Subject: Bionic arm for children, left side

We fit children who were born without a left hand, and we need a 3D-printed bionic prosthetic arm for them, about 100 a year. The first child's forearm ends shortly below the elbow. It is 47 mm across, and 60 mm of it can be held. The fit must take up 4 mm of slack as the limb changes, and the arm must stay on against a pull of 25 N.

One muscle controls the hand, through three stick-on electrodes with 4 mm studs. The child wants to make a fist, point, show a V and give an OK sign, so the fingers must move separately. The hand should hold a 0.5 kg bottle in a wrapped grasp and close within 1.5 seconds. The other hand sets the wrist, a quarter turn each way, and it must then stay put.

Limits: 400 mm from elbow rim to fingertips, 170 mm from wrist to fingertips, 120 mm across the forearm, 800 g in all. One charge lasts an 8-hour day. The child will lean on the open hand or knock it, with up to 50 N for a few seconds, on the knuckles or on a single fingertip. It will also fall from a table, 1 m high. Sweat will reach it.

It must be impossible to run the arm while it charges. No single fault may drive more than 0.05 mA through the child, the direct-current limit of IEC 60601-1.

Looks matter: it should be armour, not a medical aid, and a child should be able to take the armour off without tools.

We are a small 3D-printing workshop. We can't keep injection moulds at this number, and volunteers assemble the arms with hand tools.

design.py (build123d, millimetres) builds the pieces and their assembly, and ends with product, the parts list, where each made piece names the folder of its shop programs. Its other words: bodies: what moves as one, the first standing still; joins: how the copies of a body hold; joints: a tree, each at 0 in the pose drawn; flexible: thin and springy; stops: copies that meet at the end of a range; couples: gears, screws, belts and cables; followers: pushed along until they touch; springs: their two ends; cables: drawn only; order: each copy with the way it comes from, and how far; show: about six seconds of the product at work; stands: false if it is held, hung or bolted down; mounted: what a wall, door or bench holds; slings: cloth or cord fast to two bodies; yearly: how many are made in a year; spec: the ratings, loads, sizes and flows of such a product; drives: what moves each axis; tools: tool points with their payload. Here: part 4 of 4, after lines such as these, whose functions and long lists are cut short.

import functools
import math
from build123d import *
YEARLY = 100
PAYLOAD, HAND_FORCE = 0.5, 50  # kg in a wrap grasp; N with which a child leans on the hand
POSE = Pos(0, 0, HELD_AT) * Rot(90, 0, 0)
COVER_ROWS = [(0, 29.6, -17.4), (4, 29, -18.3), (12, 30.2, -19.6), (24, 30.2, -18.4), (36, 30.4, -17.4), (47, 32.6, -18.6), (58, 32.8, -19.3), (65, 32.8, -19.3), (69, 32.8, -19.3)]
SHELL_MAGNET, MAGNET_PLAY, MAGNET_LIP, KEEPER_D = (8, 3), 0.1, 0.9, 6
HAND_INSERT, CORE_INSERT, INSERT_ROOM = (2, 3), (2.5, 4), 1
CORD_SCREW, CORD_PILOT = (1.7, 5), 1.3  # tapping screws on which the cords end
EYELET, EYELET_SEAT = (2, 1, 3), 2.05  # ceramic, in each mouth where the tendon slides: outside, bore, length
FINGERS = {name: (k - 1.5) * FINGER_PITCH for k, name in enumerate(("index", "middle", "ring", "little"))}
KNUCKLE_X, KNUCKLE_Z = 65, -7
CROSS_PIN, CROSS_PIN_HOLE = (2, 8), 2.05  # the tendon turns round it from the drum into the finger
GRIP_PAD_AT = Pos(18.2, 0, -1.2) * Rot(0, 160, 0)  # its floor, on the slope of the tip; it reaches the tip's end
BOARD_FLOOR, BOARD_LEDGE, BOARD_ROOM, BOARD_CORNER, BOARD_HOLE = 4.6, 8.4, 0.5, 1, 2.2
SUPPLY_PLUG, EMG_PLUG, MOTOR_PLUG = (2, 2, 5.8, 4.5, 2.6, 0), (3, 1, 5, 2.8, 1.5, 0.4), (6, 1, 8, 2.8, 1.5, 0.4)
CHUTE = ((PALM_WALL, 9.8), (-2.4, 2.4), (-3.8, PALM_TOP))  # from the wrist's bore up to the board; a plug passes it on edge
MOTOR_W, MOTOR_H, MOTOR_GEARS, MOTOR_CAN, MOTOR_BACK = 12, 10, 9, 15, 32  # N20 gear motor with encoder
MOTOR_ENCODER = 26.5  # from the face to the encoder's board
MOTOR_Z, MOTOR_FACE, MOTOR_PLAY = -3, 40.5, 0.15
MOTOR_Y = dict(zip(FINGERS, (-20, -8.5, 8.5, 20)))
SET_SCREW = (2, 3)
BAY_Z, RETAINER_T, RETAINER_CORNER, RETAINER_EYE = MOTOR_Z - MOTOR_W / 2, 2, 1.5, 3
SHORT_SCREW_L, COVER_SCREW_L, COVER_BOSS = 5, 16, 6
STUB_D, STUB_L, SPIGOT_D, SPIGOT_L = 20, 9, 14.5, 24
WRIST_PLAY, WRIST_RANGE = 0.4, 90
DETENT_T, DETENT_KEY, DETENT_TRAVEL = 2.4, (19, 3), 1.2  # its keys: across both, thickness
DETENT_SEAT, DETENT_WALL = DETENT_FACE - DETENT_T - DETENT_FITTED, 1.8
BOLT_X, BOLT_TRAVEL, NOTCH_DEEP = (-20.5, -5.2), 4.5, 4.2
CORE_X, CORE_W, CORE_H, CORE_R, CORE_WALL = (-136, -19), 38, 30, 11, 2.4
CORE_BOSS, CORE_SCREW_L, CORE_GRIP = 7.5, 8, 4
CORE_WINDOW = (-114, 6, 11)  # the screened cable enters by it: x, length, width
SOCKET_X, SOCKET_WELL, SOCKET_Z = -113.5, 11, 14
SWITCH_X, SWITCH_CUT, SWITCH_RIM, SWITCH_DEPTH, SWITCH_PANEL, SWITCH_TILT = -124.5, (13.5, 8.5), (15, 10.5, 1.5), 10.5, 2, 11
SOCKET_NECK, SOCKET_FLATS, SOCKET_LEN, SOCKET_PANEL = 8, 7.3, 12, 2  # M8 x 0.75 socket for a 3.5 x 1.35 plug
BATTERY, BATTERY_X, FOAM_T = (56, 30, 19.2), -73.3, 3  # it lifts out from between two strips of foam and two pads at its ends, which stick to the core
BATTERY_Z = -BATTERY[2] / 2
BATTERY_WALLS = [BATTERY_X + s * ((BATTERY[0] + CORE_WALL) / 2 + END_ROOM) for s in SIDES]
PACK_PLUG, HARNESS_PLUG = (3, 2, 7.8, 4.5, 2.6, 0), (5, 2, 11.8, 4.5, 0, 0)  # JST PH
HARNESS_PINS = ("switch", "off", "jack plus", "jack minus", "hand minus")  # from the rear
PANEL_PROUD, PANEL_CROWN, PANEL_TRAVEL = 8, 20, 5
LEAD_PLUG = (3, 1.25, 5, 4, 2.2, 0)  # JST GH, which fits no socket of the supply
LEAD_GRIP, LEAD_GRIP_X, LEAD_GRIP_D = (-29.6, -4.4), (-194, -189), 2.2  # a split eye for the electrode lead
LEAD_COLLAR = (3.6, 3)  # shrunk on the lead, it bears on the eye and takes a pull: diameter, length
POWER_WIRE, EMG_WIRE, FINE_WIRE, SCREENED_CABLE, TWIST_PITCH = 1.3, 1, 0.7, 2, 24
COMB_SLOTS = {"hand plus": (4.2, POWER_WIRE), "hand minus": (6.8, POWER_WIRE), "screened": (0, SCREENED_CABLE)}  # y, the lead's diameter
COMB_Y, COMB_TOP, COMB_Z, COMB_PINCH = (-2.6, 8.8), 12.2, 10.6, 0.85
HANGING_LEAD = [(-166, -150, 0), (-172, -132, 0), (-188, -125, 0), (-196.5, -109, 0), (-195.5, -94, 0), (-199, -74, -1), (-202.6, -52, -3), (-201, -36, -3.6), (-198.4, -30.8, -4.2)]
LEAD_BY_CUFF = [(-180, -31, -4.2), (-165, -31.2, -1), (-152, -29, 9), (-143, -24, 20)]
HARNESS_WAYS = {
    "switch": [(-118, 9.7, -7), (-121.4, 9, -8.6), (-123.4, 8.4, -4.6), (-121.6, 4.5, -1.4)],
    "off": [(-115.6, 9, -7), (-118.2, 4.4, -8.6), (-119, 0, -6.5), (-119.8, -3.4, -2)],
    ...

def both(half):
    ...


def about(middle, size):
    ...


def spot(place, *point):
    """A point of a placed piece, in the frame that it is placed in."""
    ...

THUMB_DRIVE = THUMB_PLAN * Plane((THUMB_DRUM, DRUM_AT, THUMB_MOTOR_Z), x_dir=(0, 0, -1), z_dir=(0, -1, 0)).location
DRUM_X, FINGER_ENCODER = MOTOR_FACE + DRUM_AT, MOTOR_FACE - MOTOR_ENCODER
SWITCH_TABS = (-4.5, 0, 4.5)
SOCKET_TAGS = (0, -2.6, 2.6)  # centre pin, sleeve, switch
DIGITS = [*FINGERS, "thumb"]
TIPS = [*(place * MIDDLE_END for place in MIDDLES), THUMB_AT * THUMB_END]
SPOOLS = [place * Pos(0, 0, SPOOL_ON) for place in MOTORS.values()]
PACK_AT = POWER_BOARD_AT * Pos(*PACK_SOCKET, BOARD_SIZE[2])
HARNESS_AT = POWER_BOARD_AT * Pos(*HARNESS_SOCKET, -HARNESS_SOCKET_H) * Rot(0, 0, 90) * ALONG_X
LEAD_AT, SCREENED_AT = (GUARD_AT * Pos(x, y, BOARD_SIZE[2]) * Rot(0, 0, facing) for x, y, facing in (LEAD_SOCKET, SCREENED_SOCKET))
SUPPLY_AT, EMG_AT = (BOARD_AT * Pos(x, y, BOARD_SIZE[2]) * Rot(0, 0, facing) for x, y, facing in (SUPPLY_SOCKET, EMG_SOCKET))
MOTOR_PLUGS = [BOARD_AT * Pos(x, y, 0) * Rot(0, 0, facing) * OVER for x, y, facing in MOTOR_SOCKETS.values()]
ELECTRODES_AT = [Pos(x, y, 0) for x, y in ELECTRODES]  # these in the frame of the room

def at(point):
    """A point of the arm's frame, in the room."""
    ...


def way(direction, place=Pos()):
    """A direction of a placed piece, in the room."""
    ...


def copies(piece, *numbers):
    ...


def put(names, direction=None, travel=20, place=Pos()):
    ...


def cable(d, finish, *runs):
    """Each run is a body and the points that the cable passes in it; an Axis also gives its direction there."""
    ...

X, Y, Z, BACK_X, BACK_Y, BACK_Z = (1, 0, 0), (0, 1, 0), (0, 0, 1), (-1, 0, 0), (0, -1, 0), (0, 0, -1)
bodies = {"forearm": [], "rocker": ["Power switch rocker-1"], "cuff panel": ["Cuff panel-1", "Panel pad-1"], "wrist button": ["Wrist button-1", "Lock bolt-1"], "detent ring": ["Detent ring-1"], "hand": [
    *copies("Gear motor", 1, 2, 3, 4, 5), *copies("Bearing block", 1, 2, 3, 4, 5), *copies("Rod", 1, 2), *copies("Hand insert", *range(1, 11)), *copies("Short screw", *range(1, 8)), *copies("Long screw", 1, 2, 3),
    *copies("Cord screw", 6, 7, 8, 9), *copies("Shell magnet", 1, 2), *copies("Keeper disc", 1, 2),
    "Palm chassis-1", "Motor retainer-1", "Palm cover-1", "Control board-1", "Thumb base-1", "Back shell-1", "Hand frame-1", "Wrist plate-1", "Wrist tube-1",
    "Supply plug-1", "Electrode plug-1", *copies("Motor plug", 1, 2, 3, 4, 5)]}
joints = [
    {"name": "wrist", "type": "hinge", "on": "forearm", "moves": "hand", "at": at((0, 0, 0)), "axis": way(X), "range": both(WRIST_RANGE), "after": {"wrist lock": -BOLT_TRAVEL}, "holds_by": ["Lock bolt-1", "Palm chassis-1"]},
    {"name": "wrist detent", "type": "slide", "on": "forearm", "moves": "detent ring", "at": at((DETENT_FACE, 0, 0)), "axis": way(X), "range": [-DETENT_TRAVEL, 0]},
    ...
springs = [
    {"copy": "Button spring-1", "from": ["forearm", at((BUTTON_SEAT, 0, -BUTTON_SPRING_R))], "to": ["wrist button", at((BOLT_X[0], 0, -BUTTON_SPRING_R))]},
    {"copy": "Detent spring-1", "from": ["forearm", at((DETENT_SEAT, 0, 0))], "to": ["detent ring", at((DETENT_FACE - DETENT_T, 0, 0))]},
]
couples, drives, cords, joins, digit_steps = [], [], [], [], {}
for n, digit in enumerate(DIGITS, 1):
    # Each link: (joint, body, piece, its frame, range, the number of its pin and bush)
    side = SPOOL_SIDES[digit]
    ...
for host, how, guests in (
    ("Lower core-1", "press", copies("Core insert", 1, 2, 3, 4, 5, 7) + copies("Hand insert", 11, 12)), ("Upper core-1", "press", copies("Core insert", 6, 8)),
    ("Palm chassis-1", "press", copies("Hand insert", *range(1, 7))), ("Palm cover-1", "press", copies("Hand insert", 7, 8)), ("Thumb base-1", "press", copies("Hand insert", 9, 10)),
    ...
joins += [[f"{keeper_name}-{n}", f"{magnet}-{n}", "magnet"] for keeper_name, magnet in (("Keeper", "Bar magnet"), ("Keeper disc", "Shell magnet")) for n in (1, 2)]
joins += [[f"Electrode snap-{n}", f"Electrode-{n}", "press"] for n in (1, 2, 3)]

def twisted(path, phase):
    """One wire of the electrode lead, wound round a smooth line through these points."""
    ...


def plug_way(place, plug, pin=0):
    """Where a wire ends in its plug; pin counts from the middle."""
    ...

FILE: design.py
def through_wrist(name, core_y, y, z):
    """From the comb over the battery, through the detent and the wrist's bore, where it has room to twist, and up the chute."""
    (rear, front), rise = about(BATTERY_X, BATTERY[0]), CHUTE[0][0] + 2.4 - z
    comb = [(x, COMB_SLOTS[name][0], COMB_Z) for x in about(BATTERY_WALLS[0], CORE_WALL)]
    return (["forearm", *comb, *(Axis((x, core_y, OVER_BATTERY), X) for x in (rear + 9, front - 4)), (front + 2, (2 * core_y + y) / 3, OVER_BATTERY - 1.6), (front + 6.6, (core_y + 2 * y) / 3, z + 3.6), (DETENT_SEAT, y, z), (-SPIGOT_L, y, z)],
            ["hand", (-2, y, z), (rise - 1.4, y, z + 1.4), (rise, y, BOARD_FLOOR + 0.6)])


OVER_BATTERY = BATTERY_Z + BATTERY[2] + FOAM_T / 2
TAB_Z, TAG_Z = SWITCH_DEPTH + 4 - CORE_H / 2, SOCKET_LEN + 3.2 - SOCKET_Z
RED, BLACK = "#b0202a plastic", "black plastic"
MOTOR_LEAD = (RED, "blue plastic", "yellow plastic", "green plastic", BLACK, "white plastic")  # from pin 1: motor, 3.3 V, channel A, channel B, ground, motor
leads = []
# The pack's three leads (plus, minus, thermistor) leave its front end and run back over it, so that it lifts out before its plug is drawn
for pin, colour in ((1, RED), (0, BLACK), (-1, "yellow plastic")):
    end, (rear, front) = plug_way(PACK_AT, PACK_PLUG, pin), about(BATTERY_X, BATTERY[0])
    y, z = -9.6 - 1.4 * pin, 0.7 * POWER_WIRE - BATTERY_Z
    leads.append(cable(POWER_WIRE, colour, ["forearm", (front - 3, y, -BATTERY_Z), (front - 8, y, z), (rear + 9, y, z), (rear, end.Y - 0.4, z), end]))
# The harness is soldered to the switch and the jack, and sleeved there, before the board goes in
TERMINALS = {"switch": (SWITCH_X + 1.4, SWITCH_TABS[1], TAB_Z), "off": (SWITCH_X + 1.4, SWITCH_TABS[0], TAB_Z), "jack plus": (SOCKET_X + 0.8, SOCKET_TAGS[0], TAG_Z), "jack minus": (SOCKET_X, -SOCKET_TAGS[1], TAG_Z)}
starts = {name: plug_way(HARNESS_AT, HARNESS_PLUG, k - 2) for k, name in enumerate(HARNESS_PINS)} | {"hand plus": (SWITCH_X, SWITCH_TABS[2] + 0.4, TAB_Z)}
for name, terminal in TERMINALS.items():
    leads.append(cable(EMG_WIRE if "jack" in name else POWER_WIRE, BLACK if "minus" in name else RED, ["forearm", starts[name], *HARNESS_WAYS[name], terminal]))
for name, colour, core_y, y, pin in (("hand plus", RED, 6.2, 0.2, 0.5), ("hand minus", BLACK, 7.8, 1.6, -0.5)):
    (core, *run), hand = through_wrist(name, core_y, y, -0.4)
    end = plug_way(SUPPLY_AT, SUPPLY_PLUG, pin)
    leads.append(cable(POWER_WIRE, colour, [core, starts[name], *HARNESS_WAYS[name], *run], [*hand, (5.6, (y + end.Y) / 2, end.Z - 2.6), end - (2.4, 0, 0.2), end]))
# The electrodes' lead plugs into their board on the cuff; from there an unbroken screened pair, its braid the reference, takes the signal through the core to the hand
(core, *run), hand = through_wrist("screened", -6.3, -1.3, 0.4)
stripped, window = spot(SCREENED_AT, 6, 0, EMG_PLUG[4]), CORE_WINDOW[0]
into_core = [stripped, (window - 5, 1.4, stripped.Z - 2), (window - 0.3, 0, CORE_H / 2 + 1), (window + 0.3, 0, CORE_H / 2 - FOAM_T), (window + 3.8, 0, COMB_Z - 1)]
leads.append(cable(SCREENED_CABLE, "grey plastic", [core, *into_core, *run], hand))
for k, (place, colour) in enumerate(zip(ELECTRODES_AT, (BLACK, RED, BLACK))):
    start, end = (plug_way(plug_at, EMG_PLUG, k - 1) for plug_at in (SCREENED_AT, EMG_AT))
    leads.append(cable(FINE_WIRE, colour, ["forearm", start, start + (2, 0, 0), stripped]))
    leads.append(cable(FINE_WIRE, colour, ["hand", hand[-1], (5.4, end.Y + 1, end.Z - 2), end - (2.4, 0, 0.2), end]))
    (grip_y, grip_z), end = LEAD_GRIP, plug_way(LEAD_AT, LEAD_PLUG, 1 - k)
    tail = [spot(POSE.inverse() * place, x, 0, z) for x, z in ((-12, 3.5), (-19, 4.5))]
    fork = (tail[1] + HANGING_LEAD[0]) / 2 + (-3, -8, 0)
    leads.append(cable(EMG_WIRE, colour, ["forearm", *tail, fork, *twisted([*HANGING_LEAD, *((x, grip_y, grip_z) for x in (*LEAD_GRIP_X, LEAD_GRIP_X[1] + LEAD_COLLAR[1])), *LEAD_BY_CUFF], 120 * k), end - (0, 4.4, 0.6), end]))
# The motors' leads are long enough to be plugged in with the board lifted; their slack lies on the floor under the board
for digit, place in zip(DIGITS, MOTOR_PLUGS):
    for k, colour in enumerate(MOTOR_LEAD):
        x, y, z = plug_way(place, MOTOR_PLUG, 2.5 - k)
        if digit == "thumb":
            start = spot(THUMB_DRIVE, -MOTOR_H / 2, (2.5 - k) * FINE_WIRE, -MOTOR_ENCODER)
            route = [start, (start.X, 0, BAY_Z + 2), (start.X, 0, BOARD_FLOOR - 1), ((start.X + 2 * x) / 3, 1, z - 0.4), (x, y - 2, z)]
        else:
            start = Vector(FINGER_ENCODER, max(-17.6, min(MOTOR_Y[digit], 17.6)) + (k - 2.5) * FINE_WIRE, MOTOR_Z + MOTOR_W / 2)
            route = [start, start + (0.9, 0, 2.2), (start.X + 5, (2 * start.Y + y) / 3, z), (x - 2, y, z)]
        leads.append(cable(FINE_WIRE, colour, ["hand", *route, (x, y, z)]))

# Each tendon is knotted on its spool before the drive goes in, and threaded before the palm is closed. The core's two leads are put through the
# detent, whose spring lies unloaded while the core is shut. Their plugs go through the stub as the hand goes on, and the slack is drawn up the chute and lies over the board.
order = [
    *({"group": f"{digit} drive", "steps": [put([f"Gear motor-{n}", f"Motor shaft-{n}"]), put(f"Spool-{n}", Z, 12, SPOOLS[n - 1]), put(f"Set screw-{n}", Y, 8, SPOOLS[n - 1]), put(f"Bearing block-{n}", Z, 6, SPOOLS[n - 1])]}
      for n, digit in enumerate(DIGITS, 1)),
    *(step for steps in digit_steps.values() for step in steps if "group" in step),
    *({"group": finger, "steps": [put(f"@{finger} first"), *(step for step in digit_steps[finger][2:] if "put" in step)]} for finger in FINGERS),
    {"group": "thumb", "steps": [put("Thumb base-1"), put(copies("Hand insert", 9, 10), Z), *(step for step in digit_steps["thumb"] if "put" in step), put("@thumb drive", Z, 20)]},
    {"group": "palm", "steps": [put("Palm cover-1"), put(copies("Hand insert", 7, 8), Z), put("@thumb", BACK_Z), put("Short screw-7", Z)]},
    {"group": "board", "steps": [put("Control board-1"), *(put(f"Motor plug-{n}", X, 4, place) for n, place in enumerate(MOTOR_PLUGS, 1))]},
    {"group": "hand", "steps": [
        put("Palm chassis-1"), put(copies("Hand insert", 1, 2, 3, 4) + copies("Keeper disc", 1, 2), Z), put(copies("Hand insert", 5, 6), BACK_Z), put("Wrist tube-1", BACK_X, 30),
        *(put(f"@{finger} drive", BACK_Z, 25) for finger in FINGERS), put("Motor retainer-1", BACK_Z), put(copies("Short screw", 5, 6), BACK_Z), put("Rod-2", Y, 65),
        *(put(f"@{finger}", X) for finger in FINGERS), put("Rod-1", Y, 65),
        put("@palm", BACK_Z), put(copies("Long screw", 1, 2, 3), Z, 35), put("@board", Z), put(copies("Short screw", 1, 2, 3, 4) + copies("Cord screw", 6, 7, 8, 9), Z)]},
    {"group": "power board", "steps": [put("Power board-1"), put("Harness plug-1", BACK_Z, 6)]},
    {"group": "lock", "steps": [put("Lock bolt-1"), put("Button spring-1", BACK_X, 6)]},
    {"group": "detent", "steps": [put("Detent ring-1"), put("Detent spring-1", BACK_X, 4)]},
    {"group": "panel", "steps": [put("Cuff panel-1"), put("Panel pad-1", Z)]},
    {"group": "core lid", "steps": [put("Upper core-1"), put(copies("Core insert", 6, 8), BACK_X), put("Bar magnet-1", Z), put("Battery foam-2", BACK_Z)]},
    {"group": "upper sleeve", "steps": [put("Upper sleeve-1"), put("Keeper-1", BACK_Z, 25)]},
    {"group": "lower sleeve", "steps": [put("Lower sleeve-1"), put("Keeper-2", Z, 25)]},
    {"group": "hand cover", "steps": [put("Back shell-1"), put(copies("Shell magnet", 1, 2), Z), put("Hand frame-1", Z, 35), put("Wrist plate-1", Z, 35)]},
    put("Lower core-1"), put(copies("Core insert", 1, 2, 3, 4) + copies("Hand insert", 11, 12), Z), put(copies("Core insert", 5, 7), BACK_X), put("Bar magnet-2", BACK_Z),
    put("Charging socket-1", BACK_Z, 25), put("Socket nut-1", Z, 25), put(["Power switch-1", "Power switch rocker-1"], BACK_Z, 25),
    put("@power board", Z), put(copies("Short screw", 8, 9), Z), put(["Battery foam-1", *copies("End foam", 1, 2)], Z, 25), put("Battery plug-1", X, 6), put("Battery-1", Z, 25),
    put("@lock", Z), put("Wrist button-1", BACK_Z, 6), put("@detent", Z),
    put("@core lid", Z), put(copies("Core screw", 1, 2, 3, 4), Z, 25), put("Window bung-1", Z, 6),
    put("Cuff-1", BACK_X), put(copies("Core screw", 5, 6, 7, 8), BACK_X, 80), put("Cuff pad-1", BACK_X, 70), put("Cuff liner-1", BACK_X, 60), put("@panel", BACK_Z), put("Cuff strap-1") | {"in_place": "wound"},
    put("Hand insert-13", Z), put("Electrode board-1", Z), put("Short screw-10", Z), put("Electrode plug-2", X, 4), put("Lead collar-1", BACK_Y, 10), put("Lead plug-1", BACK_Y, 6),
    put("@hand", X, 35), put("Wrist clip-1", Z, 25), put(["Supply plug-1", "Electrode plug-1"], BACK_X, 4),
    put("@lower sleeve", BACK_Z, 45), put("@upper sleeve", Z, 45), put("@hand cover", Z, 45),
    put(copies("Electrode", 1, 2, 3), Y, 10), put(copies("Electrode snap", 1, 2, 3), Y, 10),
]


def gesture(*angles):
    """The first joints' angles, from the index finger to the thumb: the hand moves there, and holds them."""
    move = {drive["joint"]: angle for drive, angle in zip(drives, angles)}
    return [{"move": move, "seconds": 0.9}, {"move": move, "seconds": 0.2}]


def set_wrist(angle):
    """The button is drawn back, the hand turned, and the bolt let in again."""
    return [{"move": {"wrist lock": -BOLT_TRAVEL}, "seconds": 0.15}, {"move": {"wrist": angle}, "seconds": 0.5}, {"move": {"wrist lock": 0}, "seconds": 0.15}]


def printed(folder, finish, material="ABS"):
    return {"folder": folder, "material": material, "finish": finish}


def thread(male, d, pitch, z0, z1):
    return {"male": male, "d": d, "pitch": pitch, "from": [0, 0, z0], "to": [0, 0, z1]}


SILVER, TEAL, DARK, WHITE, NATURAL = "#a4a7aa paint", "#0b6484 paint", "#2b2530 paint", "#ece6e2 paint", "#e6dfc6 plastic"
GEAR_MOTOR = "micro metal gear motor N20, high power, 380:1, 6 V, 84 rpm, 0.08 N m at 0.33 A, encoder"
SWITCH = "rectangular rocker switch 15 x 10.5, cut-out 13.5 x 8.5, changeover, 3 A"
SOCKET = "charging jack for a 3.5 x 1.35 barrel plug, M8 neck, 12 V 1 A"

product = {
    "name": "Myoelectric prosthetic arm with a five-finger robot hand",
    "yearly": YEARLY,
    "pieces": {
        "Upper sleeve": printed("upper_sleeve", SILVER, "PA12"),
        "Lower sleeve": printed("lower_sleeve", SILVER, "PA12"),
        "Wrist plate": printed("wrist_plate", SILVER, "PA12"),
        "Hand frame": printed("hand_frame", TEAL),
        "Back shell": printed("back_shell", DARK),
        "Palm cover": printed("palm_cover", DARK),
        "Palm chassis": printed("palm_chassis", NATURAL),
        "Motor retainer": {"folder": "motor_retainer", "material": "aluminium 6061-T6", "finish": "aluminium"},
        "First finger segment": printed("first_segment", WHITE, "PA12"),  # a lone digit sees up to 34 MPa sideways, too much for ABS
        "Middle finger segment": printed("middle_segment", WHITE),
        "Fingertip": printed("fingertip", WHITE),
        "Thumb base": printed("thumb_base", WHITE),
        "Thumb middle": printed("thumb_middle", WHITE, "PA12"),
        "Thumb tip": printed("thumb_tip", WHITE),
        "Upper core": printed("upper_core", NATURAL),
        "Lower core": printed("lower_core", NATURAL),
        "Wrist button": printed("wrist_button", NATURAL),
        "Detent ring": printed("detent_ring", "white plastic", "PA12"),
        "Cuff": printed("cuff", NATURAL),
        "Cuff panel": printed("cuff_panel", NATURAL),
        "Grip pad": {"folder": "grip_pad", "material": "silicone", "finish": "#9cc4dc rubber"},
        "Hinge pin": {"folder": "hinge_pin", "material": "brass C360", "finish": "brass"},
        "Rod": {"folder": "rod", "material": "stainless spring steel 301", "finish": "stainless steel"},
        "Return spring": {"folder": "return_spring", "material": "stainless spring steel 301", "finish": "stainless steel", "flexible": True},
        "Knuckle spring": {"folder": "knuckle_spring", "material": "stainless spring steel 301", "finish": "stainless steel", "flexible": True},
        "Thumb spring": {"folder": "thumb_spring", "material": "stainless spring steel 301", "finish": "stainless steel", "flexible": True},
        "Hinge bush": {"folder": "hinge_bush", "material": "acetal (POM)", "finish": "white plastic"},
        "Knuckle bush": {"folder": "knuckle_bush", "material": "acetal (POM)", "finish": "white plastic"},
        "Bearing block": {"folder": "bearing_block", "material": "acetal (POM)", "finish": "black plastic"},
        "Detent spring": {"folder": "detent_spring", "material": "spring steel", "finish": "steel"},
        "Button spring": {"folder": "button_spring", "material": "stainless steel 304", "finish": "stainless steel"},
        "Spool": {"folder": "spool", "material": "aluminium 6061-T6", "finish": "aluminium"},
        "Wrist tube": {"folder": "wrist_tube", "material": "aluminium 6061-T6", "finish": "aluminium"},
        "Lock bolt": {"folder": "lock_bolt", "material": "stainless steel 304", "finish": "stainless steel"},
        "Wrist clip": {"folder": "wrist_clip", "material": "acetal (POM)", "finish": "black plastic", "flexible": True},
        "Keeper": {"folder": "keeper", "material": "steel DC01", "finish": "zinc steel"},
        "Keeper disc": {"folder": "keeper_disc", "material": "steel DC01", "finish": "zinc steel"},
        "Cuff liner": {"folder": "cuff_liner", "material": "foam", "finish": "dark grey foam"},
        "Cuff pad": {"folder": "cuff_pad", "material": "foam", "finish": "dark grey foam"},
        "Panel pad": {"folder": "panel_pad", "material": "foam", "finish": "dark grey foam"},
        "Window bung": {"folder": "window_bung", "material": "foam", "finish": "dark grey foam"},
        "Battery foam": {"folder": "battery_foam", "material": "foam", "finish": "dark grey foam"},
        "End foam": {"folder": "end_foam", "material": "foam", "finish": "dark grey foam"},
        "Control board": {"folder": "control_board", "material": "FR4", "finish": "black"},
        "Power board": {"folder": "power_board", "material": "FR4", "finish": "black"},
        "Electrode board": {"folder": "electrode_board", "material": "FR4", "finish": "black"},
        "Gear motor": {"bought": GEAR_MOTOR, "material": "steel", "finish": "zinc steel", "grams": 10.5},
        "Motor shaft": {"bought": GEAR_MOTOR, "material": "steel", "finish": "steel", "grams": 1.5},
        "Battery": {"bought": "lithium polymer battery pack, two cells, 7.4 V 1.5 Ah, 5 A, with protection and balancing board and thermistor", "material": "foil pouch, lithium polymer", "finish": "blue plastic", "grams": 70},
        "Power switch": {"bought": SWITCH, "material": "pa66", "finish": "black plastic", "grams": 1.4},
        "Power switch rocker": {"bought": SWITCH, "material": "pa66", "finish": "black plastic", "grams": 0.5},
        "Charging socket": {"bought": SOCKET, "material": "pa6, glass-filled", "finish": "black plastic", "grams": 1, "threads": [thread(True, SOCKET_NECK, 0.75, -SOCKET_LEN, 0)]},
        "Socket nut": {"bought": "panel nut M8 x 0.75", "material": "brass", "finish": "nickel", "grams": 0.6, "threads": [thread(False, SOCKET_NECK, 0.75, -2, 0)]},
        "Supply plug": {"bought": "JST PHR-2 plug, keyed, 2 A, crimped on its leads", "material": "pa66", "finish": "red plastic", "grams": 0.1},
        "Electrode plug": {"bought": "JST SHR-03V plug, keyed, 1 A, crimped on its leads", "material": "PBT", "finish": "white plastic", "grams": 0.05},
        "Lead plug": {"bought": "JST GHR-03V plug, keyed and latched, 1 A, crimped on its leads", "material": "PBT", "finish": "white plastic", "grams": 0.1},
        "Battery plug": {"bought": "JST PHR-3 plug, keyed, 2 A, crimped on its leads", "material": "pa66", "finish": "white plastic", "grams": 0.1},
        "Harness plug": {"bought": "JST PHR-5 plug, keyed, 2 A, crimped on its leads", "material": "pa66", "finish": "white plastic", "grams": 0.2},
        "Motor plug": {"bought": "JST SHR-06V plug, keyed, 1 A, crimped on its leads", "material": "PBT", "finish": "white plastic", "grams": 0.1},
        "Bar magnet": {"bought": "neodymium bar magnet 60 x 10 x 3", "material": "neodymium", "finish": "nickel", "grams": 13.5},
        "Shell magnet": {"bought": "MAGNET %gx%g" % SHELL_MAGNET},
        "Cross pin": {"bought": "ISO2338 %gx%g" % CROSS_PIN},
        "Eyelet": {"bought": "ceramic thread eyelet %g x %g x %g, polished" % EYELET, "material": "alumina ceramic", "finish": "white ceramic", "grams": 0.03},
        "Core insert": {"bought": "INSERT M%gx%g" % CORE_INSERT},
        "Hand insert": {"bought": "INSERT M%gx%g" % HAND_INSERT},
        "Core screw": {"bought": f"ISO4762 M2.5x{CORE_SCREW_L}"},
        "Short screw": {"bought": f"ISO4762 M2x{SHORT_SCREW_L}"},
        "Long screw": {"bought": f"ISO4762 M2x{COVER_SCREW_L}"},
        "Set screw": {"bought": "ISO4026 M%gx%g" % SET_SCREW},  # with thread lock, cured before it comes near ABS
        "Cord screw": {"bought": "TAPPING %gx%g" % CORD_SCREW},
        "Cuff strap": {"bought": "hook-and-loop strap 20 mm with return buckle", "material": "fabric", "finish": "black fabric", "grams": 3},
        "Lead collar": {"bought": "heat-shrink tube 3/1 with adhesive, 3 long", "material": "HDPE", "finish": "black plastic", "grams": 0.02},
        "Electrode": {"bought": "stick-on gel electrode 24 mm, 4 mm stud", "material": "foam", "finish": "white plastic", "grams": 0.6},
        "Electrode snap": {"bought": "electrode snap for a 4 mm stud, moulded on its lead", "material": "PVC", "finish": "black plastic", "grams": 1},
    },
    "bodies": bodies,
    "joins": joins,
    "joints": joints,
    "stops": [
        *({"joint": "wrist lock", "at": end, "between": ["Lock bolt-1", "Lower core-1"]} for end in (-BOLT_TRAVEL, 0)),
        {"joint": "cuff panel", "at": 0, "between": ["Cuff panel-1", "Cuff strap-1"]},
        {"joint": "cuff panel", "at": PANEL_TRAVEL, "between": ["Cuff panel-1", "Cuff-1"]},
        {"joint": "wrist detent", "at": -DETENT_TRAVEL, "between": ["Detent ring-1", "Lower core-1"]},
        {"joint": "wrist detent", "at": 0, "between": ["Detent ring-1", "Palm chassis-1"]},
        *({"joint": "wrist", "at": end, "between": ["Palm chassis-1", "Lower core-1"]} for end in both(WRIST_RANGE)),
    ],
    "followers": [
        {"joint": "wrist detent", "between": ["Detent ring-1", "Palm chassis-1"], "toward": 1},
    ],
    "slings": [["Cuff strap-1", "forearm", "cuff panel"]],
    "couples": couples,
    "springs": springs,
    "drives": drives,
    "tools": [{"on": "Palm cover-1", "at": at((COVER_ROWS[3][0], 0, COVER_ROWS[3][2])), "payload_kg": PAYLOAD}],
    # Rails: VM, 7.4 V (6 to 8.4) and 2 A at most, from the battery through the power board's 2 A fuse, the power switch and a reverse-polarity MOSFET;
    #   3.3 V and 50 mA from a regulator on VM, for the controller, the muscle amplifier and the encoders.
    # Motors: index and middle on DRV8848 U2, thumb on U3, ring and little on U4; each bridge is pulsed down to 6 V and limits at 0.39 A.
    #   One six-wire lead (JST SH, J3 to J7) carries a motor and its encoder, whose two channels go to the controller. It stores the counts
    #   when it senses the supply falling. The button on the board starts calibration: each digit closes to its stop and counts back, then the muscle's levels are learnt.
    # Sensor: two electrodes and a reference, by the twisted lead (JST GH) to the electrodes' board, and by the screened cable (JST SH, J2) to the INA333, a band-pass
    #   stage and the controller's ADC. Each line has 100k at the lead's socket and 100k more on the control board: 9.5 V across the cable drive under 0.05 mA through the child.
    # Stop: the power switch cuts every drive; only then does it join the battery to the charger, 8.4 V and 0.28 A, which a diode parts from the socket.
    #   The pack's 10k thermistor lets it charge only between 1 and 40 C. The adapter gives 9.5 V within 3%, with medical isolation. A beeper tells on, gesture and low battery.
    "cables": cords + leads,
    "order": order,
    "show": [
        *set_wrist(-60),
        *gesture(80, 80, 80, 80, 8),  # fist
        *gesture(0, 80, 80, 80, 8),  # point
        *gesture(0, 0, 80, 80, 35),  # two-finger V
        *gesture(53, 0, 0, 0, 12),  # OK sign: the pads meet
        *gesture(0, 0, 0, 0, 0)[:1],
        *set_wrist(0),
    ],
    "stands": False,
    "mounted": ["Cuff-1"],  # strapped on the child's limb
    "spec": {
        "grams": 700, "volts": 7.4, "watts": 1, "run_hours": 8,  # the mass is an estimate; watts is the mean draw in daily use
        "use": "held", "drop_mm": 1000,  # it is worn, and put on and taken off by hand
        # A lean or knock of some seconds, not a lasting load
        "loads": [{"on": "Palm chassis-1", "newtons": HAND_FORCE, "way": way(direction), "at": at((KNUCKLE_X, 0, 0))} for direction in (Z, BACK_Z, Y, X)]
        + [{"on": "Fingertip-1", "newtons": HAND_FORCE, "way": way(Z), "at": at((TIPS[0] * GRIP_PAD_AT).position)}],
    },
}
